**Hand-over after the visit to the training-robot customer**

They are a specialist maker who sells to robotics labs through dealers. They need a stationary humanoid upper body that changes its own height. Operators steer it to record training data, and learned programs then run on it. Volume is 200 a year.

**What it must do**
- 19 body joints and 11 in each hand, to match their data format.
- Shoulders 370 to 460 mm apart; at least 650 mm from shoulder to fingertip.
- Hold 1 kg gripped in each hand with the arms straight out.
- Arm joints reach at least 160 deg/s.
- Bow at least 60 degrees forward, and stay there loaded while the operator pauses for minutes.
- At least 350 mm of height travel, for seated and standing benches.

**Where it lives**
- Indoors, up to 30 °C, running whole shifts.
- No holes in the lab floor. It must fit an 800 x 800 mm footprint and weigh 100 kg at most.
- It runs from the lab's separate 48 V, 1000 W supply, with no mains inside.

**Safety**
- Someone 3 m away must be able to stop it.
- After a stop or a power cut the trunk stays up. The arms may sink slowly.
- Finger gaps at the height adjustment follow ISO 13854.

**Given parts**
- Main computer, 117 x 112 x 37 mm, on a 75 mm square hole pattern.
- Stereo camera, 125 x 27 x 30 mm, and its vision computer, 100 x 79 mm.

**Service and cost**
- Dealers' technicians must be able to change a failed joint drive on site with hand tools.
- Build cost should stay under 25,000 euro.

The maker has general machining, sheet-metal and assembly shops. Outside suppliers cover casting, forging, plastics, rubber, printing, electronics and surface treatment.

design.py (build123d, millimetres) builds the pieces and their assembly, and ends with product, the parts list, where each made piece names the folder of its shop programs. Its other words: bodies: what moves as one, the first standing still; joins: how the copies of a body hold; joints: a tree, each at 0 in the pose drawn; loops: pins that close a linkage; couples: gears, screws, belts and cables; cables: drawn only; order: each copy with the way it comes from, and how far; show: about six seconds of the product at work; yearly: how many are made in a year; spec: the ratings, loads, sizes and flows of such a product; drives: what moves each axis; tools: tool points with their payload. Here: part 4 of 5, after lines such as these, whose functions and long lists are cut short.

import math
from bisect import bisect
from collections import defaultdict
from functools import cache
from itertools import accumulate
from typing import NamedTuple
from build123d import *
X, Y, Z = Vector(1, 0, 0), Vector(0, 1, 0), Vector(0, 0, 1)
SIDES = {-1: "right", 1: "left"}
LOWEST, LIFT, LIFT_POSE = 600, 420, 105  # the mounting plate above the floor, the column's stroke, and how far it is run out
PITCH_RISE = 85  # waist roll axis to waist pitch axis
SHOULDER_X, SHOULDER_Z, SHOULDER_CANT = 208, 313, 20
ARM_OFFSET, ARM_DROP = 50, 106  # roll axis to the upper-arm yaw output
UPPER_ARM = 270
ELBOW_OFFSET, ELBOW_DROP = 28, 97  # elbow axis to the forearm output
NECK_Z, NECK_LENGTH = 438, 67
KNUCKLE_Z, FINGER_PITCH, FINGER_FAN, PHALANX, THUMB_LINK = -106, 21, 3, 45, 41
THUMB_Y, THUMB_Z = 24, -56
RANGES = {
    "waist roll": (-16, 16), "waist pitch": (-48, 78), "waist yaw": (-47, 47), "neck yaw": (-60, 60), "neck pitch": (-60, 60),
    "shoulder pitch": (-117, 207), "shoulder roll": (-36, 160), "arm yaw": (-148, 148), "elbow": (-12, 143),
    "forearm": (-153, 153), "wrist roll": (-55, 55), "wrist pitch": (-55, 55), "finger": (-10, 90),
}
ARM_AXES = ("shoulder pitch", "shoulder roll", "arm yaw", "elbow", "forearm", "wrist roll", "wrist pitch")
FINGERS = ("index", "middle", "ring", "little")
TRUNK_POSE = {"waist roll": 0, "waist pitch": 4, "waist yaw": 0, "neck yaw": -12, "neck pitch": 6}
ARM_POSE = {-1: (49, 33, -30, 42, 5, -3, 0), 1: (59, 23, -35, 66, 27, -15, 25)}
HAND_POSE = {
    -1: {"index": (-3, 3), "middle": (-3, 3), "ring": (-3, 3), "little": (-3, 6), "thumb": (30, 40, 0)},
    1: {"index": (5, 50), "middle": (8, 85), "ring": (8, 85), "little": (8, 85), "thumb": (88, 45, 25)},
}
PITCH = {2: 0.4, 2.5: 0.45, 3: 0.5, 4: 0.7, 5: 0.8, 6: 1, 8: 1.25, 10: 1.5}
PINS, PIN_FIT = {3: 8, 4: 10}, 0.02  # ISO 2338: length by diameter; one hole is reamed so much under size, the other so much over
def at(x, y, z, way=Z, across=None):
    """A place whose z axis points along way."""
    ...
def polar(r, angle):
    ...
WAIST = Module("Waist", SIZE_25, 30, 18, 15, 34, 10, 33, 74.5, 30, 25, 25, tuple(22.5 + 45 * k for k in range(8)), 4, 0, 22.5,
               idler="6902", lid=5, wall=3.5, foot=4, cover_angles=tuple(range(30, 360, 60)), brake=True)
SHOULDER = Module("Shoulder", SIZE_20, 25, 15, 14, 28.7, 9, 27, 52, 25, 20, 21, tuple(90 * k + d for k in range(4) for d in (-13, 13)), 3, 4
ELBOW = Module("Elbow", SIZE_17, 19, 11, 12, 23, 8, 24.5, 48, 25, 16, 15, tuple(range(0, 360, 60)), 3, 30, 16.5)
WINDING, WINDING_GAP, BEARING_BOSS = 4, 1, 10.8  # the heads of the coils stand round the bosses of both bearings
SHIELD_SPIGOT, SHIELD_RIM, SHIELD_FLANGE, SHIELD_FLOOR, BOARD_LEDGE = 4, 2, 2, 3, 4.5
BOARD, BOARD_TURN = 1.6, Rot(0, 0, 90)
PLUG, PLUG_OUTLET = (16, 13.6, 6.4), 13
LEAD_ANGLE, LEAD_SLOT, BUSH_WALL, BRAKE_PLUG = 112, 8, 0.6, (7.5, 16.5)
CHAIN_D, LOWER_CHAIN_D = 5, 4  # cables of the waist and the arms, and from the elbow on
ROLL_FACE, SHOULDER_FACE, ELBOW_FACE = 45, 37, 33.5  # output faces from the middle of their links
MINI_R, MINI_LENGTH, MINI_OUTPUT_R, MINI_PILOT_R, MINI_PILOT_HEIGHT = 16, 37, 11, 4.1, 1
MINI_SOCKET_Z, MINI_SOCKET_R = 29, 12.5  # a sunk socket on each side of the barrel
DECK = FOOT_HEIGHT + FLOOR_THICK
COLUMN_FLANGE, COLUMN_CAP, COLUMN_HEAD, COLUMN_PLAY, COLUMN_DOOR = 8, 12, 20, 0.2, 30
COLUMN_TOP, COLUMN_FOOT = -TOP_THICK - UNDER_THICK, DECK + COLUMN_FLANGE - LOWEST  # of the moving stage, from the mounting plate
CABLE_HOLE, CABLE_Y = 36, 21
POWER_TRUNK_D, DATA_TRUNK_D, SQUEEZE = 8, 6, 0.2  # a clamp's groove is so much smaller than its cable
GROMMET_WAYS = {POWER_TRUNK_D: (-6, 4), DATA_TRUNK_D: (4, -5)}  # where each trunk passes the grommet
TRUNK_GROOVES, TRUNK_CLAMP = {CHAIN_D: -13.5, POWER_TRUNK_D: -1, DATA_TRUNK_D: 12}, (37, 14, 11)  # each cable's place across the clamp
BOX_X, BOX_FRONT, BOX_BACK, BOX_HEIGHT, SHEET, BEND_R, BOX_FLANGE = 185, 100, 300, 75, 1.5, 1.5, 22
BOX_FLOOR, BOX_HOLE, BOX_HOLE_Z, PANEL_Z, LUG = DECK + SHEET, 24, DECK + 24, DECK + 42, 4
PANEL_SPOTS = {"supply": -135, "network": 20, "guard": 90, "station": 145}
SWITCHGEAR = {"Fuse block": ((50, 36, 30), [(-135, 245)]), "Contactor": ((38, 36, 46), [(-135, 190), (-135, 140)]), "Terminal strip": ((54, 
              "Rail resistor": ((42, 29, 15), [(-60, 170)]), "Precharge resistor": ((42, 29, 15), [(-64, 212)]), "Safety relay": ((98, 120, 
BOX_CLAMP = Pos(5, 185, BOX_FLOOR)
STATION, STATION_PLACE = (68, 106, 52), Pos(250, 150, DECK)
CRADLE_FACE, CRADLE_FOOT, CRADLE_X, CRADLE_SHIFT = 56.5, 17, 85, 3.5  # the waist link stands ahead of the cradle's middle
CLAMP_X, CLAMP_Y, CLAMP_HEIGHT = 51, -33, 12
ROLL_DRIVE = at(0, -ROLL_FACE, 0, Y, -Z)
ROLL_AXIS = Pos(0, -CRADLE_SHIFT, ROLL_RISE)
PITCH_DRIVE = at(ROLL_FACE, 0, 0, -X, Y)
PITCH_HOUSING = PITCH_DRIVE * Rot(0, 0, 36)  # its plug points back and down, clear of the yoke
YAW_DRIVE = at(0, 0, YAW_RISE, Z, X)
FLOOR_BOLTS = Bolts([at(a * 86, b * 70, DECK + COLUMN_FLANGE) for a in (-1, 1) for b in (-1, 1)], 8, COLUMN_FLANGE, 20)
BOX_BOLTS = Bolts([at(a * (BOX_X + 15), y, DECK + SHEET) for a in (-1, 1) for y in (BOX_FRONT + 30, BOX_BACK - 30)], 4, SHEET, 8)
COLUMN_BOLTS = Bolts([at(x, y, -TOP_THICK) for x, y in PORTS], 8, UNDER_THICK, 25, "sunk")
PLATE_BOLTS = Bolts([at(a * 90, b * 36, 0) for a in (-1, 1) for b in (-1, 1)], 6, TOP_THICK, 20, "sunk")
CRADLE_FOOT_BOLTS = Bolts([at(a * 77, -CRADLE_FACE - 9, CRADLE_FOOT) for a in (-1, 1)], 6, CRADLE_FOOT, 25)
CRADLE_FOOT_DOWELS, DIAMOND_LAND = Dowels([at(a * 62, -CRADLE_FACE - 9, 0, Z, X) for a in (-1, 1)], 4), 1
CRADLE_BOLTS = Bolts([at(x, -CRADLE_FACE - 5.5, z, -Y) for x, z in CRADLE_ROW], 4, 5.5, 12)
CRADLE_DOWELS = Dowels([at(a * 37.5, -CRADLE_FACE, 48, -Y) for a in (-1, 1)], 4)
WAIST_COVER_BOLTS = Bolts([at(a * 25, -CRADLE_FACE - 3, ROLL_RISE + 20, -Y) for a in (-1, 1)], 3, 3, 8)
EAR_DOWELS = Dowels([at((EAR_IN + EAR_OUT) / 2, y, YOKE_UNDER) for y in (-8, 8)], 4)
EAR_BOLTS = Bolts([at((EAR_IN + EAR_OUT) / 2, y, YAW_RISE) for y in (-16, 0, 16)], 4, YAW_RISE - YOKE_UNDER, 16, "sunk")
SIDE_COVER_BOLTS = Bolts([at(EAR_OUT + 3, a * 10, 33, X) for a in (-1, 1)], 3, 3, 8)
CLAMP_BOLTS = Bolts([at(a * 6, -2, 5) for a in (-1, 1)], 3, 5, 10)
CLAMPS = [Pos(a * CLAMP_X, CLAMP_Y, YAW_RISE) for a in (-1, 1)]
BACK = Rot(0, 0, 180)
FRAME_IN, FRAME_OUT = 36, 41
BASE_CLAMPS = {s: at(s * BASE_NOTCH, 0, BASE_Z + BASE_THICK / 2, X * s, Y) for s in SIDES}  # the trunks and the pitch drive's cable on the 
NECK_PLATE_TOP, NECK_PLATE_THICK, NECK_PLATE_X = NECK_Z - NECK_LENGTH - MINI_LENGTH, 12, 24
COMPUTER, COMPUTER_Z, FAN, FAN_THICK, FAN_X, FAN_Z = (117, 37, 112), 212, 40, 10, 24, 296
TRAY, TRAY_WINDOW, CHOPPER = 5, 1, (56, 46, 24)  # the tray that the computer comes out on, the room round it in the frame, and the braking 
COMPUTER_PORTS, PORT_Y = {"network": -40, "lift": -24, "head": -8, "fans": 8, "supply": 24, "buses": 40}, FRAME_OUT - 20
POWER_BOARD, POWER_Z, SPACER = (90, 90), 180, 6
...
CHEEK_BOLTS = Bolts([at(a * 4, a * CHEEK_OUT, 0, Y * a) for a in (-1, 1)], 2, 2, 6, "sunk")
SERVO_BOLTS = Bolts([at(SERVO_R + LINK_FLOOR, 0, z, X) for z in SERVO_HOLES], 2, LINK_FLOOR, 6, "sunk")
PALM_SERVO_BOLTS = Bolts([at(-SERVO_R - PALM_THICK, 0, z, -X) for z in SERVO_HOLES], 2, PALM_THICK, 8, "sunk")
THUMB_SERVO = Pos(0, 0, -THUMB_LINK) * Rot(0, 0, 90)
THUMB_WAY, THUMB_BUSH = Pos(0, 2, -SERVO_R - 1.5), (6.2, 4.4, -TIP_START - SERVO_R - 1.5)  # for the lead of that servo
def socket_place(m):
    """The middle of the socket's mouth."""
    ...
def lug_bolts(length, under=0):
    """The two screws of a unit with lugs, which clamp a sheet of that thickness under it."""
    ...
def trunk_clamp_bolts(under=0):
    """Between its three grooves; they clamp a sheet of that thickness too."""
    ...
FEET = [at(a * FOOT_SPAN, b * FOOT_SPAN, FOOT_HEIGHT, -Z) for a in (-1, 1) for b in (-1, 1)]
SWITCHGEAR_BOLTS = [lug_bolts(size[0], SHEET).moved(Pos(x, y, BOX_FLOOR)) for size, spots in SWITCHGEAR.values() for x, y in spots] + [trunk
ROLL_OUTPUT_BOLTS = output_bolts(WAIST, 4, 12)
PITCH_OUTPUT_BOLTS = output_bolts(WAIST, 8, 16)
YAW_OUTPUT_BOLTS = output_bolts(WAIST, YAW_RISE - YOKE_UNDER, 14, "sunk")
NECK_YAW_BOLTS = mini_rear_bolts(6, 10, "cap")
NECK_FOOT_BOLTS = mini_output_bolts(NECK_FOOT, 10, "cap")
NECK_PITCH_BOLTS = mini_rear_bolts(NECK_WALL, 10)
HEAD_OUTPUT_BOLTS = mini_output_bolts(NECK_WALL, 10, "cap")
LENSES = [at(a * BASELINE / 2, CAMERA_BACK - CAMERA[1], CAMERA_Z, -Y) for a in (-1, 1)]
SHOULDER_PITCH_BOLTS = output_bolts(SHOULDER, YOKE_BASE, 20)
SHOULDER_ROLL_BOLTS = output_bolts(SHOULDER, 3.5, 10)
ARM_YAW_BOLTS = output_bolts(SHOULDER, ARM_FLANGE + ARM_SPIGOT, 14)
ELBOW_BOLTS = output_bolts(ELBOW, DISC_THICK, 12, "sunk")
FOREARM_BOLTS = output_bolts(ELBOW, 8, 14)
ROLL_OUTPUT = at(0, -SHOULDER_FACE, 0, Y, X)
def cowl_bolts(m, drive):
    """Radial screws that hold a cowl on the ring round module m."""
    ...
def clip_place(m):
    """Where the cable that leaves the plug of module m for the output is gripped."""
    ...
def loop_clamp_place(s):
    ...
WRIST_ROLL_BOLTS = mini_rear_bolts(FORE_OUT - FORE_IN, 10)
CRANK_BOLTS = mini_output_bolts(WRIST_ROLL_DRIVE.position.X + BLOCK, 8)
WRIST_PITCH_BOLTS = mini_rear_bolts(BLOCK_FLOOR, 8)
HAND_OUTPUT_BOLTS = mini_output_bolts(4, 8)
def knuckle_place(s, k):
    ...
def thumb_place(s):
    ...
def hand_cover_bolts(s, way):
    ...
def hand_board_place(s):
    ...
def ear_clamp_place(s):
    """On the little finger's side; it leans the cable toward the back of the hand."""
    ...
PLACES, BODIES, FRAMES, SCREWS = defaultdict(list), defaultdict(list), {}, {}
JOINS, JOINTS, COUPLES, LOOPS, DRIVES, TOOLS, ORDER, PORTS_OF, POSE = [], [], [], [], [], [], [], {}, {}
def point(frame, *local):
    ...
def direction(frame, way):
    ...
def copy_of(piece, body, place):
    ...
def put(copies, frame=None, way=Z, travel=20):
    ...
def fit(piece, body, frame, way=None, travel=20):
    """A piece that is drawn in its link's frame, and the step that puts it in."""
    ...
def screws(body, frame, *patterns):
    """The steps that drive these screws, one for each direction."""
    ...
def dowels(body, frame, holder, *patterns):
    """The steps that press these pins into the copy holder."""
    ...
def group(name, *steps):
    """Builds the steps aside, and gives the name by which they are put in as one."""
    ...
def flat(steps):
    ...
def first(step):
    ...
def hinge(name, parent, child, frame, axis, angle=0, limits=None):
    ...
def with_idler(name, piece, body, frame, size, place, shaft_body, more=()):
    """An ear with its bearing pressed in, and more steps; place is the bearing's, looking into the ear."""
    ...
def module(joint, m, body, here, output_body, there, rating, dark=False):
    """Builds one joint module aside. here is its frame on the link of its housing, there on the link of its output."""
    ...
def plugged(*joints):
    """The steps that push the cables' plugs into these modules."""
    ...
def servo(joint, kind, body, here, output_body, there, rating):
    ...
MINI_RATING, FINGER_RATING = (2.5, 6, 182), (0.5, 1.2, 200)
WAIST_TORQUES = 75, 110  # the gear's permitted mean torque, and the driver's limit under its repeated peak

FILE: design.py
def lay_out_base():
    base = FRAMES["base"] = Pos(0, CRADLE_SHIFT, 0)
    plate, tray = fit("Floor plate", "base", base), fit("Switchgear tray", "base", base, Z)
    grommet = fit("Tray grommet", "base", base * at(0, BOX_FRONT, BOX_HOLE_Z, -Y), Z, 6)
    units = put([copy_of(piece, "base", base * Pos(x, y, BOX_FLOOR)) for piece, (_, spots) in SWITCHGEAR.items() for x, y in spots], base, Z, BOX_HEIGHT)
    clamp = fit("Trunk clamp", "base", base * BOX_CLAMP, Z, BOX_HEIGHT)
    sockets = {name: base * at(x, BOX_BACK, PANEL_Z, Y, X) for name, x in PANEL_SPOTS.items()}
    panel = [put([copy_of({"supply": "Supply inlet", "network": "Network socket"}.get(name, "Panel socket"), "base", p) for name, p in sockets.items()], base, Y, 25),
             put([copy_of("Panel nut", "base", p * at(0, 0, -SHEET, -Z, X)) for p in sockets.values()], base, -Y, 20)]
    station = [copy_of(piece, "base", base * STATION_PLACE * p) for piece, p in (("Stop station", Location()), ("Stop button", Pos(0, 20, STATION[2])), ("Reset button", Pos(0, -28, STATION[2])))]
    JOINS.extend([[first(grommet), first(tray), "snap"], [station[0], first(plate), "rests"]])
    return flat([plate, put([copy_of("Levelling foot", "base", base * p) for p in FEET], base, -Z, 12), tray, grommet, panel, units, clamp, screws("base", base, *SWITCHGEAR_BOLTS), lay_out_column(),
                 fit("Switchgear cover", "base", base, Z, BOX_HEIGHT + 5), screws("base", base, BOX_BOLTS), put(station, base, Z),
                 put([copy_of("Round plug", "base", sockets[name]) for name in ("guard", "station")], base, Y, 10)])


def lay_out_column():
    base = FRAMES["base"]
    stand = FRAMES["stand"] = base * Pos(0, 0, LOWEST + LIFT_POSE)
    column = [copy_of("Column base", "base", base), copy_of("Column stage", "stand", stand)]
    POSE["lift"] = LIFT_POSE
    JOINTS.append({"name": "lift", "type": "slide", "on": "base", "moves": "stand", "at": point(stand, 0, 0, 0), "axis": [0, 0, 1], "range": [-LIFT_POSE, LIFT - LIFT_POSE]})
    DRIVES.append({"joint": "lift", "by": column, "rated": 1000, "peak": 1000, "speed": 50, "brake": True})
    lower, upper, grommet = fit("Column plate", "stand", stand, Z), fit("Mounting plate", "stand", stand, Z), fit("Trunk grommet", "stand", stand * Pos(0, CABLE_Y, 0), Z, 30)
    d, length = CRADLE_FOOT_DOWELS.d, PINS[CRADLE_FOOT_DOWELS.d]
    pins = [copy_of(f"{kind} {d}x{length}", "stand", stand * p * Pos(0, 0, -length / 2)) for kind, p in zip(("Dowel", "Diamond pin"), CRADLE_FOOT_DOWELS.places)]
    JOINS.extend([[first(grommet), first(lower), "snap"], *([pin, first(upper), "press"] for pin in pins)])
    return flat([put(column, base, Z), screws("base", base, FLOOR_BOLTS), lower, screws("stand", stand, COLUMN_BOLTS), upper, screws("stand", stand, PLATE_BOLTS), grommet,
                 put(pins, stand, Z, length)])


def lay_out_waist():
    stand = FRAMES["stand"]
    axis = stand * ROLL_AXIS
    link = hinge("waist roll", "stand", "waist link", axis, Y, TRUNK_POSE["waist roll"], RANGES["waist roll"])
    top = link * Pos(0, 0, PITCH_RISE)
    yoke = hinge("waist pitch", "waist link", "waist yoke", top, X, TRUNK_POSE["waist pitch"], RANGES["waist pitch"])
    torso = hinge("waist yaw", "waist yoke", "torso", yoke, Z, TRUNK_POSE["waist yaw"], RANGES["waist yaw"])
    roll = module("waist roll", WAIST, "waist link", link * ROLL_DRIVE, "stand", axis * ROLL_DRIVE, (*WAIST_TORQUES, 280), dark=True)
    pitch = module("waist pitch", WAIST, "waist link", top * PITCH_HOUSING, "waist yoke", yoke * PITCH_DRIVE, (*WAIST_TORQUES, 229))
    yaw = module("waist yaw", WAIST, "torso", torso * YAW_DRIVE, "waist yoke", yoke * YAW_DRIVE, (*WAIST_TORQUES, 280))
    trunnion = Pos(0, 0, WAIST.length + 1)
    roll_idler, idler_plate = with_idler("roll idler", "Roll idler plate", "stand", stand, WAIST.idler, axis * ROLL_DRIVE * trunnion, "waist link")
    pitch_idler, idler_ear = with_idler("pitch idler", "Pitch idler ear", "waist yoke", yoke * BACK, WAIST.idler, yoke * PITCH_DRIVE * trunnion, "waist link")
    output_plate, output_ear = fit("Roll output plate", "stand", stand, -Y), fit("Pitch output ear", "waist yoke", yoke, X)
    cradle = group("cradle", fit("Waist link", "waist link", link), roll, pitch, plugged("waist roll", "waist pitch"), output_plate, screws("stand", axis * ROLL_DRIVE, ROLL_OUTPUT_BOLTS), put(roll_idler, stand, Y),
                   *[[*dowels("stand", f, plate, CRADLE_DOWELS), fit("Cradle bracket", "stand", f, -Y), *screws("stand", f, CRADLE_BOLTS)] for f, plate in ((stand, first(output_plate)), (stand * BACK, idler_plate))])
    deck = group("yoke plate", fit("Yoke plate", "waist yoke", yoke), *[[fit("Cable clamp", "waist yoke", yoke * p, Z), *screws("waist yoke", yoke * p, CLAMP_BOLTS)] for p in CLAMPS])
    turntable = group("yaw stage", fit("Torso base", "torso", torso), yaw, plugged("waist yaw"), put(deck, yoke, -Z), screws("waist yoke", yoke * YAW_DRIVE, YAW_OUTPUT_BOLTS))
    return flat([put(cradle, stand, Z), screws("stand", stand, CRADLE_FOOT_BOLTS, CRADLE_FOOT_BOLTS.moved(BACK)), fit("Waist cover", "stand", stand, -Y, 25), screws("stand", stand, WAIST_COVER_BOLTS),
                 output_ear, screws("waist yoke", yoke * PITCH_DRIVE, PITCH_OUTPUT_BOLTS), put(pitch_idler, yoke, -X),
                 dowels("waist yoke", yoke, first(output_ear), EAR_DOWELS), dowels("waist yoke", yoke * BACK, idler_ear, EAR_DOWELS),
                 put(turntable, yoke, Z, 25), screws("waist yoke", yoke, EAR_BOLTS, EAR_BOLTS.moved(BACK)),
                 *[[fit("Side cover", "waist yoke", f, X), *screws("waist yoke", f, SIDE_COVER_BOLTS)] for f in (yoke, yoke * BACK)]])


def lay_out_torso():
    torso, seats = FRAMES["torso"], []
    for s, side in SIDES.items():
        joint, frame = f"{side} shoulder pitch", torso * SEATS[s]
        yoke = hinge(joint, "torso", f"{side} shoulder yoke", torso * SHOULDERS[s], -X, ARM_POSE[s][0], RANGES["shoulder pitch"]) * OUTWARD[s]
        drive = module(joint, SHOULDER, "torso", frame * SHOULDER_PITCH_DRIVE, f"{side} shoulder yoke", yoke * SHOULDER_PITCH_DRIVE, (20, 40, 320))
        seats.append(put(group(f"{side} seat", fit("Shoulder seat", "torso", frame), drive), torso, -Y, 80))
    top = torso * Pos(0, 0, NECK_Z)
    neck = hinge("neck yaw", "torso", "neck", top, Z, TRUNK_POSE["neck yaw"], RANGES["neck yaw"])
    neck_drive = servo("neck yaw", "Miniature actuator", "torso", top * NECK_YAW_DRIVE, "neck", neck * NECK_YAW_DRIVE, MINI_RATING)
    neck_plate = group("neck plate", fit("Neck plate", "torso", torso), put(neck_drive, torso, Z), screws("torso", top * NECK_YAW_DRIVE, NECK_YAW_BOLTS))
    frame_bolts = [BASE_BOLTS, NECK_PLATE_BOLTS, *[SEAT_BOLTS.moved(p) for p in (SHOULDERS[1], SHOULDERS[-1] * OUTWARD[-1])]]
    front = group("front frame", fit("Front frame", "torso", torso), fit("Converter", "torso", torso, Y), screws("torso", torso, CONVERTER_BOLTS))
    tray = group("computer tray", fit("Computer tray", "torso", torso), fit("Computer", "torso", torso, -Y), screws("torso", torso, COMPUTER_BOLTS),
                 fit("Braking resistor", "torso", torso * CHOPPER_PLACE, Z), screws("torso", torso * CHOPPER_PLACE, lug_bolts(CHOPPER[0])))
    board = torso * POWER_PLACE
    return flat([fit("Rear frame", "torso", torso * BACK, -Y), screws("torso", torso * BACK, frame_bolts[0]), seats, put(neck_plate, torso, -Y, 80), screws("torso", torso * BACK, *frame_bolts[1:]),
                 put(front, torso, -Y, 30), screws("torso", torso, *frame_bolts), put(tray, torso, Y, 45), screws("torso", torso, TRAY_BOLTS),
                 put([copy_of("Board spacer", "torso", board * Pos(x, y, -SPACER)) for x, y in POWER_HOLES], board), fit("Power board", "torso", board, Z), screws("torso", board, POWER_BOLTS),
                 *[[fit("Fan", "torso", torso * p, Z), *screws("torso", torso * p, FAN_BOLTS)] for p in FANS],
                 *[[fit(piece, "torso", torso * BASE_CLAMPS[s], Z), *screws("torso", torso * BASE_CLAMPS[s], bolts)] for s, piece, bolts in ((-1, "Trunk clamp", trunk_clamp_bolts()), (1, "Cable clamp", CLAMP_BOLTS))],
                 fit("Belly cover", "torso", torso, -Y, 30), screws("torso", torso, BELLY_BOLTS),
                 *[[put(copy_of(f"{side.title()} flank", "torso", torso), torso * SHOULDERS[s], X * s, 110), *screws("torso", torso, FLANK_BOLTS[s])] for s, side in SIDES.items()],
                 plugged(*(f"{side} shoulder pitch" for side in SIDES.values())),
                 fit("Back cover", "torso", torso, Y, 90), screws("torso", torso, BACK_BOLTS), fit("Collar", "torso", torso, -Y, 90), screws("torso", torso, COLLAR_BOLTS),
                 fit("Chest panel", "torso", torso, -Y, 60), screws("torso", torso, PANEL_BOLTS)])


def lay_out_head():
    neck = FRAMES["neck"]
    head = hinge("neck pitch", "neck", "head", neck, X, TRUNK_POSE["neck pitch"], RANGES["neck pitch"])
    drive = servo("neck pitch", "Miniature actuator", "neck", neck * NECK_PITCH_DRIVE, "head", head * NECK_PITCH_DRIVE, MINI_RATING)
    post = group("neck", fit("Neck bracket", "neck", neck), fit("Neck sleeve", "neck", neck, -Z, 55), screws("neck", neck, SLEEVE_BOLTS))
    skull = head * SKULL
    camera = [copy_of("Camera", "head", skull), copy_of("Camera plug", "head", skull), *(copy_of("Camera lens", "head", skull * p) for p in LENSES)]
    vision = [copy_of(piece, "head", skull) for piece in ("Vision computer", "Vision sockets")]
    plugs = [copy_of(piece, "head", skull * p) for piece, p in (("USB plug", USB_PORT), ("Network plug", NETWORK_PORT))]
    JOINS.extend([plug, vision[1], "press"] for plug in plugs)
    shell = group("head", fit("Head shell", "head", skull), fit("Head bracket", "head", head, -Z, 130), screws("head", skull, HEAD_BOLTS),
                  put(vision, head, -Y, 125), screws("head", skull, VISION_BOLTS), put(camera, head, -Y, 30), screws("head", skull, CAMERA_BOLTS),
                  put(plugs, head, -Y, 30), fit("Plug guard", "head", skull, -X), screws("head", skull, GUARD_BOLTS))
    return flat([put(post, neck, Z), screws("neck", neck * NECK_YAW_DRIVE, NECK_FOOT_BOLTS), put(drive, neck, X, 30), screws("neck", neck * NECK_PITCH_DRIVE, NECK_PITCH_BOLTS),
                 {"put": [shell], "path": [direction(head, X * 2), direction(head, Z * 90)]}, screws("head", head * NECK_PITCH_DRIVE, HEAD_OUTPUT_BOLTS)])


def lay_out_arm(s):
    side, pose = SIDES[s], dict(zip(ARM_AXES, ARM_POSE[s]))
    yoke_body, shoulder, upper, elbow, forearm = (f"{side} {link}" for link in ("shoulder yoke", "shoulder", "upper arm", "elbow link", "forearm"))
    turn = BACK if s < 0 else Location()

    def joint(name, parent, child, frame, axis):
        return hinge(f"{side} {name}", parent, child, frame, axis, pose[name], RANGES[name])

    yoke = FRAMES[yoke_body] * OUTWARD[s]
    hanging = joint("shoulder roll", yoke_body, shoulder, FRAMES[yoke_body] * Rot(0, s * SHOULDER_CANT, 0), -Y * s)
    bracket = hanging * turn
    arm = joint("arm yaw", shoulder, upper, hanging * Pos(s * ARM_OFFSET, 0, -ARM_DROP), Z * s)
    fork = arm * Pos(0, 0, ARM_DROP - UPPER_ARM)
    link = joint("elbow", upper, elbow, fork, -X)
    fore = FRAMES[forearm] = joint("forearm", elbow, forearm, link * Pos(0, ELBOW_OFFSET, -ELBOW_DROP), Z * s) * turn

    roll_place = bracket * at(0, -s * SHOULDER_FACE, 0, Y * s, Plane(SHOULDER_ROLL_DRIVE).x_dir)
    elbow_place = at(s * ELBOW_FACE, 0, 0, -X * s, Y)
    elbow_output = fork * elbow_place * Rot(0, 0, (s - 1) * ELBOW.dowel_angle)
    roll = module(f"{side} shoulder roll", SHOULDER, shoulder, roll_place, yoke_body, yoke * ROLL_OUTPUT, (20, 40, 200), dark=True)
    yaw = module(f"{side} arm yaw", SHOULDER, shoulder, bracket * ARM_YAW_DRIVE, upper, arm, (20, 40, 200))
    bend = module(f"{side} elbow", ELBOW, elbow, link * elbow_place, upper, elbow_output, (8, 23, 318))
    twist = module(f"{side} forearm", ELBOW, elbow, link * FOREARM_DRIVE, forearm, fore, (4, 6.4, 182))  # its driver limits the current

    shoulder_group = group(f"{side} shoulder", fit("Shoulder bracket", shoulder, bracket), yaw, fit("Shoulder cowl", shoulder, bracket, Z, 125),
                           screws(shoulder, bracket, cowl_bolts(SHOULDER, ARM_YAW_DRIVE)), roll, plugged(f"{side} shoulder roll", f"{side} arm yaw"),
                           fit("Loop clamp", shoulder, bracket * loop_clamp_place(s), Y), screws(shoulder, bracket * loop_clamp_place(s), LOOP_CLAMP_BOLTS))
    shoulder_ear, _ = with_idler(f"{side} shoulder ear", "Shoulder ear", yoke_body, yoke, SHOULDER.idler, yoke * ROLL_OUTPUT * Pos(0, 0, SHOULDER.length + 1), shoulder)
    elbow_group = group(f"{side} elbow", fit("Elbow link", elbow, link), twist, fit("Elbow cover", elbow, link, Z, 105), screws(elbow, link, cowl_bolts(ELBOW, FOREARM_DRIVE)),
                        bend, plugged(f"{side} elbow", f"{side} forearm"))
    elbow_ear, _ = with_idler(f"{side} elbow ear", "Elbow ear", upper, fork * turn, ELBOW.idler, elbow_output * Pos(0, 0, ELBOW.length + 1), elbow)
    link_tube, liners = fit("Upper arm", upper, arm, -Z), [fit("Slot liner", upper, arm * Pos(0, y, z), Y, 12) for y, z in zip(LINER_Y, ARM_CABLE_Z)]
    JOINS.extend([first(liner), first(link_tube), "press"] for liner in liners)
    shoulder_yoke, elbow_fork = fit("Shoulder yoke", yoke_body, yoke, X), fit(f"{side.title()} elbow fork", upper, fork)
    pinned_fork = group(f"{side} elbow fork", elbow_fork, dowels(upper, fork * turn, first(elbow_fork), ELBOW_EAR_DOWELS), dowels(upper, fork, first(elbow_fork), FORK_DOWELS))
    return flat([shoulder_yoke, screws(yoke_body, yoke * SHOULDER_PITCH_DRIVE, SHOULDER_PITCH_BOLTS), put(shoulder_group, yoke, Y, 80), screws(yoke_body, yoke * ROLL_OUTPUT, SHOULDER_ROLL_BOLTS),
                 dowels(yoke_body, yoke, first(shoulder_yoke), REAR_EAR_DOWELS), put(shoulder_ear, yoke, Y), screws(yoke_body, yoke, REAR_EAR_BOLTS),
                 fit("Arm flange", upper, arm, -Z), screws(upper, arm, ARM_YAW_BOLTS), link_tube, screws(upper, arm, TUBE_BOLTS), *liners,
                 put(pinned_fork, fork, -Z), screws(upper, fork, FORK_BOLTS),
                 put(elbow_group, fork, -X * s, 70), screws(upper, elbow_output, ELBOW_BOLTS), put(elbow_ear, fork, -X * s), screws(upper, fork * turn, ELBOW_EAR_BOLTS),
                 fit("Forearm flange", forearm, fore, -Z), screws(forearm, fore, FOREARM_BOLTS)])


def little_side(s):
    """Turns what lies on the left arm's little finger side to that side of either arm."""
    return BACK if s < 0 else Location()


def lead_clamp(body, place):
    return [fit("Lead clamp", body, place, Z, 8), *screws(body, place, LEAD_CLAMP_BOLTS)]

def lay_out_wrist(s):
    side, pose = SIDES[s], dict(zip(ARM_AXES, ARM_POSE[s]))
    forearm, wrist, hand, crank_body, rod_body = (f"{side} {link}" for link in ("forearm", "wrist", "hand", "wrist crank", "wrist rod"))
    fore, axis, lever = FRAMES[forearm], -X * s, WRIST_ROLL_DRIVE.position.Z
    block = hinge(f"{side} wrist roll", forearm, wrist, fore * Pos(0, 0, WRIST_Z), axis, pose["wrist roll"], RANGES["wrist roll"])
    palm = hinge(f"{side} wrist pitch", wrist, hand, block, Y, pose["wrist pitch"], RANGES["wrist pitch"])
    crank = hinge(crank_body, forearm, crank_body, fore * Pos(0, 0, lever), axis, pose["wrist roll"]) * Pos(0, 0, -lever)
    hinge(rod_body, crank_body, rod_body, crank * Pos(-BLOCK, CRANK, lever), axis)
    LOOPS.append({"between": [rod_body, wrist], "at": point(block, -BLOCK, CRANK, 0), "axis": direction(block, axis)})
    rod = at(*point(block, -BLOCK - 0.3, CRANK, 0), Vector(*direction(fore, -X)), Vector(*direction(fore, Z)))
    roll = servo(f"{side} wrist roll", "Miniature actuator", forearm, fore * WRIST_ROLL_DRIVE, crank_body, crank * WRIST_ROLL_DRIVE, MINI_RATING)
    pitch = servo(f"{side} wrist pitch", "Miniature actuator", wrist, block * WRIST_PITCH_DRIVE, hand, palm * WRIST_PITCH_DRIVE, MINI_RATING)
    cross, bush = fit("Wrist block", wrist, block), fit("Wrist bush", wrist, block * WRIST_WAY, Z, 5)
    JOINS.append([first(bush), first(cross), "press"])
    cross_group = group(f"{side} wrist block", cross, put(pitch, block, -Y, 45), screws(wrist, block * WRIST_PITCH_DRIVE, WRIST_PITCH_BOLTS), bush,
                        [fit("Wrist shim", wrist, block * at(a * (FORE_IN - WRIST_SHIM[2]), 0, 0, X * a), Z, 6) for a in (-1, 1)], lead_clamp(wrist, block * little_side(s) * BLOCK_CLAMP))
    dorsal, palmar = (with_idler(f"{side} {piece.lower()}", piece, forearm, f, "686", f * at(FORE_IN, 0, WRIST_Z, X), wrist, lead_clamp(forearm, f * PLATE_CLAMP) if a == s else ())[0]
                      for a, piece, f in ((1, "Dorsal plate", fore), (-1, "Palmar plate", fore * BACK)))
    frame = group(f"{side} forearm", put(dorsal), put(roll, fore, -X), screws(forearm, fore * WRIST_ROLL_DRIVE, WRIST_ROLL_BOLTS),
                  fit("Wrist crank", crank_body, crank, -X), screws(crank_body, crank * WRIST_ROLL_DRIVE, CRANK_BOLTS), put(cross_group, fore, -X), fit("Wrist rod", rod_body, rod, Z, 8),
                  put(copy_of("Forearm post", forearm, fore * at(0, -POST_Y, POST_Z, X)), fore, -X, 50), screws(forearm, fore, POST_BOLTS),
                  put(palmar, fore, -X), screws(forearm, fore * BACK, POST_BOLTS.moved(Pos(0, 2 * POST_Y, 0))))
    board = fore * little_side(s) * FORE_BOARD_PLACE
    idler, _ = with_idler(f"{side} hand ear", "Hand idler ear", hand, palm, "686", palm * at(0, HAND_EAR_Y, 0, Y), wrist)
    return flat([put(frame, fore, -Z), screws(forearm, fore, FORE_BOLTS, FORE_BOLTS.moved(BACK)), fit("Forearm board", forearm, board, Z), screws(forearm, board, FORE_BOARD_BOLTS),
                 *[[fit("Forearm cover", forearm, f, X, 45), *screws(forearm, f, FORE_COVER_BOLTS)] for f in (fore, fore * BACK)],
                 fit("Hand output ear", hand, palm, -Y), screws(hand, palm * WRIST_PITCH_DRIVE, HAND_OUTPUT_BOLTS), put(idler, palm, Y),
                 put(lay_out_hand(s), palm, -Z), screws(hand, palm, HAND_EAR_BOLTS, HAND_EAR_BOLTS.moved(BACK)), lead_clamp(hand, palm * ear_clamp_place(s)),
                 fit(f"{side.title()} hand back", hand, palm, X, 30), screws(hand, palm, hand_cover_bolts(s, 1))])


def lay_out_digit(name, hand, root, angles, thumb_turn=None):
    """A finger, or the thumb with its third link, built aside from its first servo to its tip."""
    links = ([("base", "Thumb link", THUMB_SERVO)] if thumb_turn else []) + [("knuckle", "Finger link", Pos(0, 0, -PHALANX)), ("tip", "Tip link", None)]
    steps, parent, frame, holder, held = [], hand, root, None, None
    for (part, piece, onward), angle in zip(links, angles):
        body = f"{name} {part}"
        moved = hinge(body, parent, body, frame, Y, angle, RANGES["finger"]) * (thumb_turn if part == "base" else Location())
        pair = servo(body, "Finger servo", parent, frame, body, moved, FINGER_RATING)
        steps += [put(pair, frame, -X, 20), *screws(parent, frame, SERVO_BOLTS)] if holder else [put(pair)]
        if holder:
            steps.append(fit("Finger sleeve" if part == "tip" else "Thumb sleeve", parent, held, -Z, 45))
            JOINS.append([first(steps[-1]), holder, "snap"])
        steps.append(fit(piece, body, moved, -Z, 18))
        holder, held = first(steps[-1]), moved
        steps += screws(body, moved, CHEEK_BOLTS)
        if part == "base":
            steps.append(fit("Thumb bush", body, moved * THUMB_WAY, -Z, 6))
            JOINS.append([first(steps[-1]), holder, "press"])
        parent, frame = body, moved * onward if onward else moved
    steps.append(fit("Fingertip", parent, frame, -Z, 30))
    JOINS.append([first(steps[-1]), holder, "glue"])
    return group(name, steps)


def lay_out_hand(s):
    side = SIDES[s]
    hand = f"{side} hand"
    palm = FRAMES[hand]
    steps = [fit(f"{side.title()} palm", hand, palm)]
    TOOLS.append({"on": first(steps[0]), "at": point(palm, -25, 0, KNUCKLE_Z + 20), "payload_kg": 1})
    digits = [("thumb", thumb_place(s), BACK if s > 0 else Pos(0, 0, 0))] + [(f, knuckle_place(s, k), None) for k, f in enumerate(FINGERS)]
    for finger, place, turn in digits:
        steps += [put(lay_out_digit(f"{side} {finger}", hand, palm * place, HAND_POSE[s][finger], turn), palm * place, -Z, 40), *screws(hand, palm * place, PALM_SERVO_BOLTS)]
    steps += [fit("Hand board", hand, palm * hand_board_place(s), Z), *screws(hand, palm * hand_board_place(s), HAND_BOARD_BOLTS)]
    steps += [{"put": [copy_of(f"{side.title()} palm pad", hand, palm)], "path": [direction(palm, -X * 0.5), direction(palm, Y * s * 100)]}, *screws(hand, palm, hand_cover_bolts(s, -1))]
    return group(hand, steps)


STEPS = flat([lay_out_base(), lay_out_waist(), lay_out_torso(), lay_out_head(), *(step for s in SIDES for step in (lay_out_arm(s), lay_out_wrist(s)))])


# ================================================================ cables
def route(d, *stops):
    """A cable through stops (body, x, y, z), each in its link's frame; a fifth entry is its direction there."""
    places = [Vector(*point(FRAMES[s[0]], *s[1:4])) for s in stops]
    ways = [Vector(*direction(FRAMES[s[0]], Vector(s[4]))) if len(s) > 4 else (places[min(k + 1, len(stops) - 1)] - p).normalized() + (p - places[max(k - 1, 0)]).normalized() if 0 < k < len(stops) - 1
            else places[min(k + 1, len(stops) - 1)] - places[max(k - 1, 0)] for k, (s, p) in enumerate(zip(stops, places))]
    return {"d": d, "finish": "black rubber", "through": [[s[0], [round(v, 2) for v in p], [round(v, 3) for v in w.normalized()]] for s, p, w in zip(stops, places, ways)]}


def stop(body, frame, x, y, z, way=None):
    local = FRAMES[body].inverse() * frame
    return (body, *point(local, x, y, z), *([direction(local, way)] if way else []))


def plug(joint, face, sense):
    """The outlet in one face of a module's plug, for a cable that leaves it (sense 1) or arrives (-1)."""
    m, body, here, _ = PORTS_OF[joint]
    outlet = (PLUG[0], 0, 0) if face == X else (PLUG_OUTLET, face.Y * PLUG[1] / 2, face.Z * PLUG[2] / 2)
    return stop(body, here * socket_place(m), *outlet, face * sense)


def clipped(joint):
    """Both ends of the clip under a module's plug."""
    m, body, here, _ = PORTS_OF[joint]
    return [stop(body, here * clip_place(m), 0, 0, a * CLIP_LENGTH / 2, -Z) for a in (1, -1)]


def coil(x, y, r, start, turns, low, high):
    """Places and directions at each quarter of a helix, which runs anticlockwise from the angle start."""
    rise = (high - low) / (4 * turns)
    return [(x + u, y + v, low + rise * k, Vector(-v, u, 2 * rise / math.pi)) for k in range(round(4 * turns) + 1) for u, v in [polar(r, start + 90 * k)]]


def module_leads(joint):
    """Inside a module: the three phases, the thermistor's pair and the brake's pair, from the board through the bush."""
    m, body, here, _ = PORTS_OF[joint]
    w, top, winding = m.wiring, m.board_z + BOARD, m.stack_start + m.stack + WINDING
    board = here * BOARD_TURN
    slot = board * Rot(0, 0, LEAD_ANGLE)
    # Diameter, end on the board, place in the bush, and lane in the waist's slot.
    wires = [(w.lead, (w.motor_x, k * w.pitch), polar(0.7 * w.lead, 180 - 120 * k), 2 * k) for k in (-1, 0, 1)] + [(0.8, w.thermistor, polar(w.lead, 120), 3.5)]
    leads = []
    for d, end, (u, v), lane in wires + [(1.2, BRAKE_PLUG, polar(w.lead, 240), -3.3)] * m.brake:
        hole = (Rot(0, 0, LEAD_ANGLE) * Pos(w.lead_r + u, v)).position
        way, bend = (hole - Vector(*end)).normalized(), 3 * (d if end == w.thermistor else w.lead)
        crest = [stop(body, board, *(Vector(*end, top + bend) + way * bend), way)] if (hole - Vector(*end)).length > 2 * bend + 1 else []
        stops = [stop(body, board, *end, top, Z), *crest, stop(body, board, *(hole + Z * (top + bend) - way * bend), way), stop(body, slot, w.lead_r + u, v, top, -Z)]
        if not m.brake:
            stops.append(stop(body, slot, w.lead_r + u, v, winding, -Z))
        elif end == BRAKE_PLUG:
            stops.append(stop(body, slot, w.lead_r + u, v, m.barrel_end - SHIELD_SPIGOT, -Z))
        else:
            r, z = math.sqrt((m.stator - 1.1) ** 2 - lane**2), m.barrel_end - SHIELD_SPIGOT + 1.1
            stops += [stop(body, slot, w.lead_r + u, v, z + bend, -Z), stop(body, slot, r - bend, lane, z, X), stop(body, slot, r, lane, z - bend, -Z), stop(body, slot, r - 1, lane, winding, -Z)]
        leads.append(route(d, *stops))
    return leads


def terminal(unit, end, sense, k=0):
    """One of the two terminals on top of a unit of the switchgear."""
    (length, _, height), spots = SWITCHGEAR[unit]
    return "base", spots[k][0] + end * (length / 2 - 9), spots[k][1], BOX_FLOOR + height + 4, Z * sense


def in_groove(body, place, d, x, length, sense):
    """Both ends of a saddle's groove, for a cable that runs along the place's y (sense 1) or against it."""
    return [stop(body, place, x, a * sense * length / 2, (d - SQUEEZE) / 2, Y * sense) for a in (-1, 1)]


def trunk_clamped(body, place, d, sense):
    return in_groove(body, FRAMES[body] * place, d, TRUNK_GROOVES[d], TRUNK_CLAMP[1], sense)


def on_strip(x, y, z, way):
    """A terminal of the strip, from the middle of its foot."""
    return stop("base", FRAMES["base"] * Pos(*SWITCHGEAR["Terminal strip"][1][0], BOX_FLOOR), x, y, z, way)


def out_of_box(d, x, z):
    """From the strip under the clamp, through the tray's grommet at x and z, to the column's door."""
    return [on_strip(TRUNK_GROOVES[d], -SWITCHGEAR["Terminal strip"][0][1] / 2, 6, -Y), *trunk_clamped("base", BOX_CLAMP, d, -1), ("base", x, BOX_FRONT, BOX_HOLE_Z + z, -Y), ("base", x, 64, BOX_HOLE_Z + z, -Y)]


def base_cables():
    inside, over, low = BOX_BACK - 20, DECK + 64, DECK + 3
    x, y, _ = STATION_PLACE.position
    supply, network, guard, station = PANEL_SPOTS.values()
    faces = {unit: (spots[0][0] - size[0] / 2, spots[0][0] + size[0] / 2, spots[0][1] + size[1] / 2) for unit, (size, spots) in SWITCHGEAR.items()}
    fuses, coils, (relay, _, relay_back), relay_z = faces["Fuse block"][1], faces["Contactor"][1], faces["Safety relay"], DECK + 14
    strip_x, strip_y, strip_z = (size / 2 for size in SWITCHGEAR["Terminal strip"][0])
    return [
        # Drive rail: inlet, 30 A fuse, both contactors, strip; and the return.
        route(4, ("base", supply - 5, inside, PANEL_Z, -Y), ("base", supply - 11.5, 258, PANEL_Z + 6.5), terminal("Fuse block", -1, -1)),
        route(4, terminal("Fuse block", 1, 1), ("base", -122, 218, over + 2, -Y), terminal("Contactor", 1, -1)),
        route(4, terminal("Contactor", -1, 1), ("base", -145, 165, over + 4, -Y), terminal("Contactor", -1, -1, 1)),
        route(4, terminal("Contactor", 1, 1, 1), ("base", -110, 152, over + 4), ("base", -30, 220, over - 6), terminal("Terminal strip", -1, -1)),
        route(4, ("base", supply + 5, inside, PANEL_Z, -Y), ("base", -101, 257, PANEL_Z + 4), ("base", -60, 250, DECK + 30), on_strip(-strip_x, 10, 22, X)),
        # The second contactor's break contact, the rail's resistor and the return.
        route(3, ("base", coils, 140, DECK + 36, X), ("base", -86, 158, DECK + 38), terminal("Rail resistor", -1, -1)),
        route(3, terminal("Rail resistor", 1, 1), ("base", -44, 186, DECK + 38, Y), ("base", -39, 210, DECK + 30), on_strip(-strip_x, -12, 22, X)),
        # Logic rail, ahead of the contactors.
        route(3, ("base", fuses, 246, DECK + 16, X), on_strip(-strip_x, 4, 12, X)),
        # Stop circuit: its supply, the precharge, both coils with their mirror contacts, guard and station, and the stop line.
        route(3, ("base", fuses, 257, DECK + 12, X), ("base", -30, 262, DECK + 10, X), ("base", 36, 260, DECK + 10, X), ("base", relay, 240, relay_z, X)),
        route(2, ("base", fuses, 234, DECK + 24, X), ("base", -86, 224, DECK + 36), terminal("Precharge resistor", -1, -1)),
        route(2, terminal("Precharge resistor", 1, 1), ("base", -30, 204, DECK + 44, X), ("base", 56, 192, DECK + 44, X), terminal("Safety relay", -1, -1)),
        route(3, ("base", relay, 202, relay_z, -X), ("base", 0, 200, relay_z + 4, -X), ("base", -60, 191, relay_z + 8, -X), ("base", coils, 195, DECK + 20, -X)),
        route(3, ("base", relay, 165, relay_z, -X), ("base", 5, 160, DECK + 28, -X), ("base", -60, 142, DECK + 22), ("base", coils, 134, DECK + 20, -X)),
        *[route(4, ("base", spot, inside, PANEL_Z, -Y), ("base", spot, relay_back, relay_z, -Y)) for spot in (guard, station)],
        route(3, ("base", relay, 224, relay_z + 4, -X), on_strip(strip_x, -8, 20, -X)),
        route(CHAIN_D, ("base", network, inside, PANEL_Z, -Y), on_strip(13, strip_y, 2 * strip_z - 4, -Y)),
        # The lift's power, from the strip's fuse, and its bus.
        route(CHAIN_D, *out_of_box(CHAIN_D, -5, -4), ("base", -5, 44, DECK + COLUMN_FLANGE, -Z)),
        route(5, ("base", station, BOX_BACK + 36, PANEL_Z, Y), ("base", station + 24, BOX_BACK + 54, DECK + 30, X), ("base", 290, 326, low, X - Y), ("base", 330, 110, low, -Y), ("base", 240, 20, low, -X),
              *[("base", *p) for p in coil(240, -110, 90, 180, 7.25, low, low + 40)][:-1], ("base", 260, -205, low + 42, X), ("base", 344, -100, low + 40, Y), ("base", 284, 0, low + 24), ("base", x, y - STATION[1] / 2 - 12, DECK + 14, Y)),
    ]


def in_column(start):
    """A trunk's coils, which give the lift its stroke."""
    turns = coil(0, 0, 36, start, 8, DECK + 60, LOWEST + LIFT_POSE - 110)
    return [("base", *p) if 2 * k < len(turns) else stop("stand", FRAMES["base"], *p) for k, p in enumerate(turns)]


def outlet(name, sense):
    """Where a cable meets its angled plug on the power board: sideways along the edges, upward at the top."""
    x, y = POWER_PLUGS[name]
    return stop("torso", FRAMES["torso"] * POWER_PLACE, x, y, BOARD + 12, (Y if y > 30 else X if x > 0 else -X) * sense)


def computer_port(name, sense, dx=0):
    return "torso", COMPUTER_PORTS[name] + dx, PORT_Y, COMPUTER_Z + COMPUTER[2] / 2 - 4, Z * sense


def clamped(body, place, sense=1):
    """Both ends of a cable clamp."""
    return [stop(body, FRAMES[body] * place, 0, sense * y, CLAMP_HEIGHT - 4.5, Y * sense) for y in (-7, 7)]


def through_plates(d):
    x, y = GROMMET_WAYS[d]
    return [("stand", x, CABLE_Y + y, z, Z) for z in (COLUMN_TOP - 1, 1)]


def trunk_cables():
    top = CONVERTER_Z + CONVERTER[2] / 2
    return [
        route(POWER_TRUNK_D, *out_of_box(POWER_TRUNK_D, -2, 4), *in_column(180), ("stand", -12, -32, -101), ("stand", 13, -23, -80), ("stand", 1.5, 22, -48), *through_plates(POWER_TRUNK_D),
              ("stand", -32, 24, 25, -X), ("stand", -57, 22, 52, Z), ("stand", -60, 26, 100), ("waist yoke", -62, 88, -28), ("waist yoke", -69, 110, 22), ("waist yoke", -76, 62, 58), ("torso", -64, 13, 60),
              *trunk_clamped("torso", BASE_CLAMPS[-1], POWER_TRUNK_D, -1), ("torso", -62, -10, 146), ("torso", -64, -34, 180), outlet("drive rail", -1)),
        route(DATA_TRUNK_D, *out_of_box(DATA_TRUNK_D, 5, -1), ("base", -14, 20, DECK + 30), ("base", -4, -30, DECK + 44), *in_column(0), ("stand", 28, 26, -88), ("stand", 12, 26, -56), *through_plates(DATA_TRUNK_D),
              ("stand", -26, 12, 22, -X), ("stand", -56, 12, 50, Z), ("stand", -50, 24, 110), ("waist yoke", -47, 78, -26), ("waist yoke", -54, 98, 28), ("waist yoke", -62, 70, 64), ("torso", -55, 29, 65),
              *trunk_clamped("torso", BASE_CLAMPS[-1], DATA_TRUNK_D, -1), ("torso", -70, 16, 156), ("torso", -82, 16, 262, Z), ("torso", -60.5, 19, 282, X), computer_port("network", -1)),
        route(3, ("torso", -76, 17, 276.5, X + Z), ("torso", -56, 14, 292), ("torso", -34, 17, 289), computer_port("lift", -1)),
        route(3, ("torso", -66, -30, 168, -Y), ("torso", -54, -56, 172), outlet("logic rail", -1)),
        route(CHAIN_D, outlet("waist yaw", 1), ("torso", 62, -46, 168), ("torso", 61, -34, 148), ("torso", 47, -22, 139), plug("waist yaw", -Y, -1)),
        route(CHAIN_D, outlet("waist roll", 1), ("torso", 66, -44, 154), ("torso", 66, -16, 130), *clamped("torso", BASE_CLAMPS[1], -1), ("waist yoke", 75, -5, 64), ("waist yoke", 93, -38, 61, -Y), ("waist yoke", 69, -58, 59.5, -X), *clamped("waist yoke", CLAMPS[1]),
              ("waist yoke", 52, 40, 58), ("waist yoke", 46, 86, 26), ("waist link", 42, 84, 62), ("waist link", 54, 42, 40), ("waist link", 56, 30, 0), ("waist link", 44, 36, -33), plug("waist roll", -Y, -1)),
        route(CHAIN_D, outlet("waist pitch", 1), ("torso", -60, -44, 152), ("torso", -55, -24, 130), *trunk_clamped("torso", BASE_CLAMPS[-1], CHAIN_D, 1), ("torso", -70, -12, 65),
              ("waist yoke", -100, -32, 64), ("waist yoke", -92, -56, 52), ("waist yoke", -68, -60, 57), *clamped("waist yoke", CLAMPS[0]),
              ("waist yoke", -48, 40, 58), ("waist yoke", -38, 84, 36), ("waist link", -36, 92, PITCH_RISE - 14), ("waist link", -38, 66, PITCH_RISE - 40), plug("waist pitch", X, -1)),
        route(3, outlet("resistor", 1), ("torso", 62, -44, 188), ("torso", 76, 0, 194), ("torso", 91, 38, 202, Y), ("torso", 66, 62, COMPUTER_Z), stop("torso", FRAMES["torso"] * CHOPPER_PLACE, CHOPPER[0] / 2, 0, 16, -X)),
        route(3, outlet("converter", 1), ("torso", -26, -56, 234, -X), ("torso", -58, -46, 226), ("torso", -62, -28, 232), ("torso", -CONVERTER[0] / 2, -26, CONVERTER_Z - 14, X)),
        route(3, ("torso", 20, -27, top, Z), ("torso", 20, -4, 311, Y), ("torso", 20, 18, 286), computer_port("supply", -1)),
        route(4, outlet("buses", 1), ("torso", 40, -58, 233, X), ("torso", 61, -44, 226), ("torso", 64, -22, 234), ("torso", 62, -6, 268), ("torso", 50, 12, 284), computer_port("buses", -1)),
        *[route(1, computer_port("fans", 1, 2 * a + dx), ("torso", a * 10 + dx, 26, 278), ("torso", a * FAN_X + dx, FRAME_OUT, FAN_Z - 6, Y)) | {"finish": finish}
          for a in (-1, 1) for dx, finish in ((-0.8, "red plastic"), (0.8, "black plastic"))],
    ]


def head_cables():
    skull, socket_z, under = FRAMES["head"] * SKULL, NECK_Z - NECK_LENGTH - MINI_SOCKET_Z, SHELF_Z + SHELF + 3
    head, guard_x = lambda *p: stop("head", skull, *p), -CAMERA[0] / 2 - 20

    def up_the_neck(x):
        return [("torso", x, 24, NECK_PLATE_TOP - 14, Z), ("torso", x, 24, NECK_PLATE_TOP, Z), ("torso", 2 * x, 19, 360), ("neck", x, 16, -50), ("neck", x, 20, -20), ("neck", x, 44, -10), head(x, 58, 12), head(x, 42, 32), head(x, 39, 48)]

    return [
        route(3, outlet("neck", 1), ("torso", 2, -50, 270), ("torso", 0, -48, 318), ("torso", 0, -42.5, 334.5), ("torso", 0, -29, socket_z, Y), ("torso", 0, -MINI_SOCKET_R, socket_z, Y)),
        route(3, ("torso", 0, MINI_SOCKET_R, socket_z, Y), ("torso", 0, MINI_R, socket_z, Y), ("torso", 0, 24, socket_z + 9, Z), ("neck", -2, 19, -69), ("neck", 4, 6, -50), ("neck", -4, -2, -36),
              stop("neck", FRAMES["neck"] * NECK_PITCH_DRIVE, MINI_SOCKET_R, 0, MINI_SOCKET_Z, -X)),
        route(3, ("torso", -10, -27, CONVERTER_Z + CONVERTER[2] / 2, Z), ("torso", -8, -12, 308, Y), ("torso", -6, 12, 309, Y), *up_the_neck(-5), head(-6, 38, 64, Z), head(-20, 44, 79), head(JACK_X + 4, 38, VISION_TOP + 6),
              head(JACK_X, VISION_FACE + VISION[1] - 9, VISION_TOP + 6, -Y)),
        route(3, computer_port("head", 1), ("torso", -8, 20, 294), *up_the_neck(5), head(4, 38, 58, Z), head(3, 28, under, -Y), head(0, -30, under), head(-6, -66, under, -Y), head(9, -90, under - 1, X), head(28, -88, 79),
              stop("head", skull * NETWORK_PORT, 0, 0, VISION_PLUG, -Z)),
        route(3, stop("head", skull * USB_PORT, 0, 0, VISION_PLUG, Z), head(-5, -86, 79), head(9, -92, 73, X), head(21, -78, under + 2), head(16, -52, under, Y), head(14, -40, SHELF_Z - 2, -Z), head(2, -38, CAMERA_Z + 2, -X),
              head(-62, -40, CAMERA_Z + 2, -X), head(guard_x, CAMERA_BACK + 10, CAMERA_Z + 2, -Y), head(guard_x, CAMERA_BACK - 11.5, CAMERA_Z + 2, -Y)),
    ]


def arm_cables(s):
    side = SIDES[s]
    shoulder, upper, elbow, forearm = (f"{side} {link}" for link in ("shoulder", "upper arm", "elbow link", "forearm"))
    (entry, way_out), (x, y, z), back = ARM_CABLE_Z, FORE_CLIP, loop_clamp_place(1).position.Y + LOOP_CABLE[1]
    under = lambda along, *rest: stop("torso", FRAMES["torso"] * SHOULDERS[s], s * along, *rest)
    return [
        route(CHAIN_D, outlet(f"{side} arm", 1), ("torso", s * 62, -42, 204), ("torso", s * 72, -16, 214), ("torso", s * 90, -2, 226), plug(f"{side} shoulder pitch", Z, -1)),
        route(CHAIN_D, plug(f"{side} shoulder pitch", X, 1), *[under(HANGER_X + a * CLIP_LENGTH / 2, 0, -HANGER_DROP, X * s) for a in (-1, 1)], under(-64, 28, -58), under(-52, 84, -50), under(-20, 112, -50),
              (shoulder, s * 4, 88, -40), *[(shoulder, s * (LOOP_CLAMP_X + LOOP_CABLE[0]), back + a * CLIP_LENGTH / 2, LOOP_CLAMP_Z, -Y) for a in (1, -1)], plug(f"{side} shoulder roll", X, -1)),
        route(CHAIN_D, plug(f"{side} shoulder roll", Z, 1), (shoulder, s * 34, 47, -40), (shoulder, s * 76, 36, -42), plug(f"{side} arm yaw", Y * s, -1)),
        route(CHAIN_D, plug(f"{side} arm yaw", -Z, 1), *clipped(f"{side} arm yaw"), (shoulder, s * 104, 4, -100), (upper, s * 28, 54, -44), (upper, s * 8, 59, -87), (upper, -s * 20, 69, -83), (upper, -s * 22, 65, -55),
              (upper, 0, LINER_Y[0] + 4, entry, -Y), (upper, 0, LINER_Y[0] - 4, entry, -Y), (upper, 0, -4, (entry + way_out) / 2, -Z), (upper, 0, LINER_Y[1] - 4, way_out, Y), (upper, 0, LINER_Y[1] + 4, way_out, Y),
              (upper, -s * 6, 62, -110), (upper, -s * 18, 76, -146), (elbow, -s * 25, 52, 42), plug(f"{side} elbow", -Y * s, -1)),
        route(LOWER_CHAIN_D, plug(f"{side} elbow", X, 1), (elbow, -s * 29, 58, -12), (elbow, -s * 24, 63, -32), plug(f"{side} forearm", Y * s, -1)),
        route(LOWER_CHAIN_D, plug(f"{side} forearm", -Z, 1), *clipped(f"{side} forearm"), (elbow, 0, 74, -90), (forearm, -6, s * 62, -36), (forearm, 4, s * 80, -62), (forearm, 20, s * 92, -42), (forearm, 18, s * 70, z - 1),
              *[(forearm, x, s * (y + a * CLIP_LENGTH / 2), z, -Y * s) for a in (1, -1)], (forearm, x - 6, s * 14, -36, -Z), (forearm, -s * 6, s * 22, -62), fore_plug(s, "chain", -1)),
    ]


def fore_plug(s, name, sense):
    x, y = FORE_PLUGS[name]
    forearm = f"{SIDES[s]} forearm"
    return stop(forearm, FRAMES[forearm] * little_side(s) * FORE_BOARD_PLACE, x, y + math.copysign(5, y), BOARD + 2, Y * math.copysign(1, y) * sense)


def wrist_cables(s):
    side = SIDES[s]
    forearm, wrist, hand = (f"{side} {link}" for link in ("forearm", "wrist", "hand"))
    fore, board = lambda x, y, z, *way: (forearm, x, y, WRIST_Z + z, *way), FRAMES[hand] * hand_board_place(s)
    pitch_x, edge = s * FORE_PLUGS["wrist pitch"][0], FORE_BOARD_Z - WRIST_Z - FORE_BOARD[1] / 2 - 4.5
    plates, block = FRAMES[forearm] * little_side(s), FRAMES[wrist] * little_side(s)
    saddle = lambda body, place, sense: in_groove(body, place, HAND_CABLE_D, LEAD_CLAMP_REACH, LEAD_CLAMP_LENGTH, sense)
    return [
        route(WRIST_LEAD_D, fore_plug(s, "wrist roll", 1), fore(s * 6 + 7, s * 13, 101, -Y * s), stop(forearm, FRAMES[forearm] * WRIST_ROLL_DRIVE, MINI_SOCKET_R, 0, MINI_SOCKET_Z, -X)),
        route(WRIST_LEAD_D, fore_plug(s, "wrist pitch", 1), fore(pitch_x, s * 19, edge, -Y * s), fore(-s * 15.5, 4 + s * 2, 38.5 - s * 2, Z), fore(-2 - s * 5.5, 10, 50 + s), (wrist, 1.5 + s * 3.5, 13.5 + s * 2.5, 36),
              stop(wrist, FRAMES[wrist] * WRIST_WAY, 0, 0, 0, -Z), stop(wrist, FRAMES[wrist] * WRIST_PITCH_DRIVE, MINI_SOCKET_R, 0, MINI_SOCKET_Z, -X)),
        # The hand's cable takes the roll in a loop between the plates, and crosses the pitch axis on that axis, outside the ear.
        route(HAND_CABLE_D, stop(forearm, plates * FORE_BOARD_PLACE, HAND_SOCKET[0] + HAND_SOCKET_MOUTH, HAND_SOCKET[1], -1.5, X), *saddle(forearm, plates * PLATE_CLAMP, -1),
              stop(forearm, plates, 12, -6, WRIST_Z + 49, -X), stop(forearm, plates, -3, -4, WRIST_Z + 43), stop(wrist, block, -8, -1, 29), *saddle(wrist, block * BLOCK_CLAMP, -1),
              stop(wrist, block, 19, 9, 19, Y), stop(wrist, block, 15, 23, 17.5), (wrist, s * 5, s * 29.5, 5), (hand, -1 + s, s * 29, -12), *saddle(hand, FRAMES[hand] * ear_clamp_place(s), s),
              (hand, 9.8, s * 28, -39), (hand, 10.3, s * 24.2, -46.8), stop(hand, board, *HAND_INLET, BOARD + HAND_INLET_HEIGHT, -Z)),
    ]


def finger_cables(s):
    side = SIDES[s]
    hand, base = f"{side} hand", f"{side} thumb base"
    board, thumb = FRAMES[hand] * hand_board_place(s), FRAMES[hand] * thumb_place(s)
    outlets = [stop(hand, board, s * x, y, BOARD + 4.2, Z) for x, y in HAND_OUTLETS]

    def tail(body, servo_place):
        return stop(body, servo_place, 2, 0, SERVO_TAIL - 2.5, -Z)

    def over(body, root, link):
        """Round the end of a servo, toward the link that it turns."""
        turns = [k * (POSE[link] + 50) / 3 for k in range(1, 4)]
        return [stop(body, root, SERVO_R + 3, 0, 5, -Z), *(stop(body, root, x, 0, z) for a in turns for x, z in [polar(SERVO_R + 0.9, -a)])]

    def service_loop(body, place, link):
        """One turn in the place's xy plane, from its origin along -y. As the link closes it pays the lead out, and shrinks to a radius of three diameters."""
        r = 3 * FINGER_LEAD_D + (RANGES["finger"][1] - POSE[link]) * (SERVO_R + FINGER_LEAD_D / 2) / 360
        return [stop(body, place, x - r, y, LOOP_LANE * min(1, (8 - k) / 5), Vector(y, -x)) for k in range(9) for x, y in [polar(r, -45 * k)]]

    def onward(body, root, link):
        room = FRAMES[link] * at(LOOP_X, 0, LOOP_Z, -Y, X)
        return route(FINGER_LEAD_D, stop(body, root, SERVO_R - 2.5, 0, 10.5, X), *over(body, root, link), *service_loop(link, room, link), tail(link, FRAMES[link] * Pos(0, 0, -PHALANX)))

    knuckle = f"{side} thumb knuckle"
    second = FRAMES[knuckle] * Rot(0, -POSE[knuckle], 0)
    cables = [route(FINGER_LEAD_D, outlets[3], (hand, 5, s * 7, THUMB_Z - 1), tail(hand, thumb)), onward(base, second, knuckle),
              route(FINGER_LEAD_D, outlets[4], (hand, 10, s * 12, THUMB_Z - 2), *service_loop(hand, FRAMES[hand] * at(11.5, 0, THUMB_Z, X * s, -Z), base), *over(hand, thumb, base), (base, 1.6, -s * 1.4, -8.2), (base, -0.2, -s * 2, -12), tail(base, second))]
    for k, (finger, start) in enumerate(zip(FINGERS, (*outlets[:3], outlets[5]))):
        root = FRAMES[hand] * knuckle_place(s, k)
        cables += [route(FINGER_LEAD_D, start, (hand, 5.5, (start[2] + s * (k - 1.5) * FINGER_PITCH) / 2, -65.5), stop(hand, root, 4, 0, SERVO_TAIL + 9), tail(hand, root)), onward(hand, root, f"{side} {finger} knuckle")]
    return cables

# Rails. 48 V comes from a supply outside, 21 A and 31 A for seconds, through the inlet; no mains enters the robot. Each cable is drawn with all its cores as one
# Fuse block, next to the inlet: 30 A through both contactors to the terminal strip (drive rail), 5 A straight to the strip (logic rail), 1 A to the stop circuit.
# Terminal strip: both trunks and the lift's lead start here. The lift takes its 4 A from the drive rail, behind the contactors, through the strip's own 5 A fuse.
# Stop circuit: the station, on its 5 m lead, goes wherever the operator is. Its button and the guard socket (bridged by a plug where there is no guard) open both channels of the safety relay.
#   The relay's stop line makes the computer ramp all axes and the lift down. 0.5 s later, whatever the computer does, two contactors in series cut the drive rail and with it the lift, whose screw locks.
#   The second one's break contact empties the rail into 0.22 ohm. So the waist brakes fall in at standstill, and the arms, which have none, sink at about 35 degrees a second:
#   their motors feed that resistor through the bridges' diodes. A failing supply ends the same way.
#   Only the reset button restarts, if both mirror contacts are closed; the relay charges the rail through 10 ohm before the first contactor closes.
# Trunks, coiled in the column: 8 mm with drive rail (4 mm2) and logic rail (0.75 mm2) to the power board; 6 mm with network, stop line and the lift's bus to the computer.
# Power board: 15 A to each waist drive on a cable of its own, 10 A to each arm, 3 A to the neck, 5 A logic to the converter, and 10 A to the chopper's resistor on the computer's tray.
# Converter: 19 V 8 A to the computer and, through the neck, to the vision computer. The computer feeds both fans (12 V), is master of the buses, and has a network lead to the vision computer, whose USB feeds the camera.
#   Six buses run through the power board, and have 120 ohm there and at their far ends: in a waist plug, in the neck pitch actuator, on the hand board.
#   The seventh is the lift's: from its own port of the computer down the 6 mm trunk to the strip, and in the lift's lead to the column's driver; port and driver have its 120 ohm.
# Each module's board drives its motor (waist 15 A, shoulder 7.5 A, elbow 5 A rms at peak torque) and its brake (0.33 A), carries both encoders, and reads link current, rail voltage and the heat of winding and bridge.
#   It limits the current to its joint's peak torque.
# Forearm board: 48 V through a 2 A fuse to each wrist actuator, and 24 V 2.5 A through a 3 A fuse to the hand's cable, which has four cores: two of 0.25 mm2 and the bus pair.
# Hand board: a plug with a 0.75 A fuse for each finger and two for the thumb; a lead feeds two servos of 0.2 A at most. Actuators and servos have their own drivers and encoders.
# Strain relief: the trunks are gripped in the switchgear's box, in the mounting plate and on the torso base; the shoulder loop under the cuff and on the shoulder bracket;
#   the hand's cable on forearm, wrist block and hand. The loops between are long enough for the whole range, and each lead that crosses a finger joint has a service loop.
CABLES = [*base_cables(), *trunk_cables(), *head_cables(), *(c for s in SIDES for lay in (arm_cables, wrist_cables, finger_cables) for c in lay(s)), *(c for joint in PORTS_OF for c in module_leads(joint))]


def reach(moves):
    return {joint: angle - POSE[joint] for joint, angle in moves.items()}


def arm_at(side, *angles):
    return {f"{side} {axis}": angle for axis, angle in zip(ARM_AXES, angles)}


def grasp(side, knuckle, tip, thumb):
    return {f"{side} {f} {part}": angle for f in FINGERS for part, angle in (("knuckle", knuckle), ("tip", tip))} | {f"{side} thumb base": thumb, f"{side} thumb knuckle": tip / 3, f"{side} thumb tip": tip / 3}


SHOW = [
    {"move": reach({"lift": 45, "waist pitch": 22, "waist yaw": -25, "waist roll": -6, "neck yaw": -25, "neck pitch": 18} | arm_at("right", 55, 22, -15, 25, -60, 10, -20) | grasp("right", 0, 0, 70)), "seconds": 1.4},
    {"move": reach(grasp("right", 50, 50, 85)), "seconds": 0.6},
    {"move": reach({"lift": LIFT_POSE, "waist pitch": 0, "waist yaw": 0, "waist roll": 0, "neck yaw": 0, "neck pitch": 15} | arm_at("right", 45, 25, -20, 100, 30, -15, 15) | arm_at("left", 45, 30, -25, 50, 0, 15, 10)), "seconds": 1.4},
    {"move": reach({"lift": 165, "waist pitch": 15, "waist yaw": 40, "waist roll": 6, "neck yaw": 35, "neck pitch": 10} | arm_at("right", 70, 15, -10, 20, -60, 0, 25) | arm_at("left", 10, 45, 10, 85, -30, -10, -20)), "seconds": 1.4},
    {"move": reach(grasp("right", 0, 0, 20)), "seconds": 0.5},
    {"move": {drive["joint"]: 0 for drive in DRIVES}, "seconds": 1.3},
]


def made(name, material, finish, **more):
    return {name: {"folder": name.lower().replace(" ", "_"), "material": material, "finish": finish, **more}}


def bought(name, what, finish, material, grams, **more):
    return {name: {"bought": what, "finish": finish, "material": material, "grams": grams, **more}}


def threads(depth, *patterns):
    return [{"male": False, "d": b.d, "pitch": PITCH[b.d], "from": point(p, 0, 0, -b.grip), "to": point(p, 0, 0, -b.grip - depth)} for b in patterns for p in b.places]


def round_thread(male, d, start, end):
    return [{"male": male, "d": d, "pitch": 1, "from": [0, 0, start], "to": [0, 0, end]}]
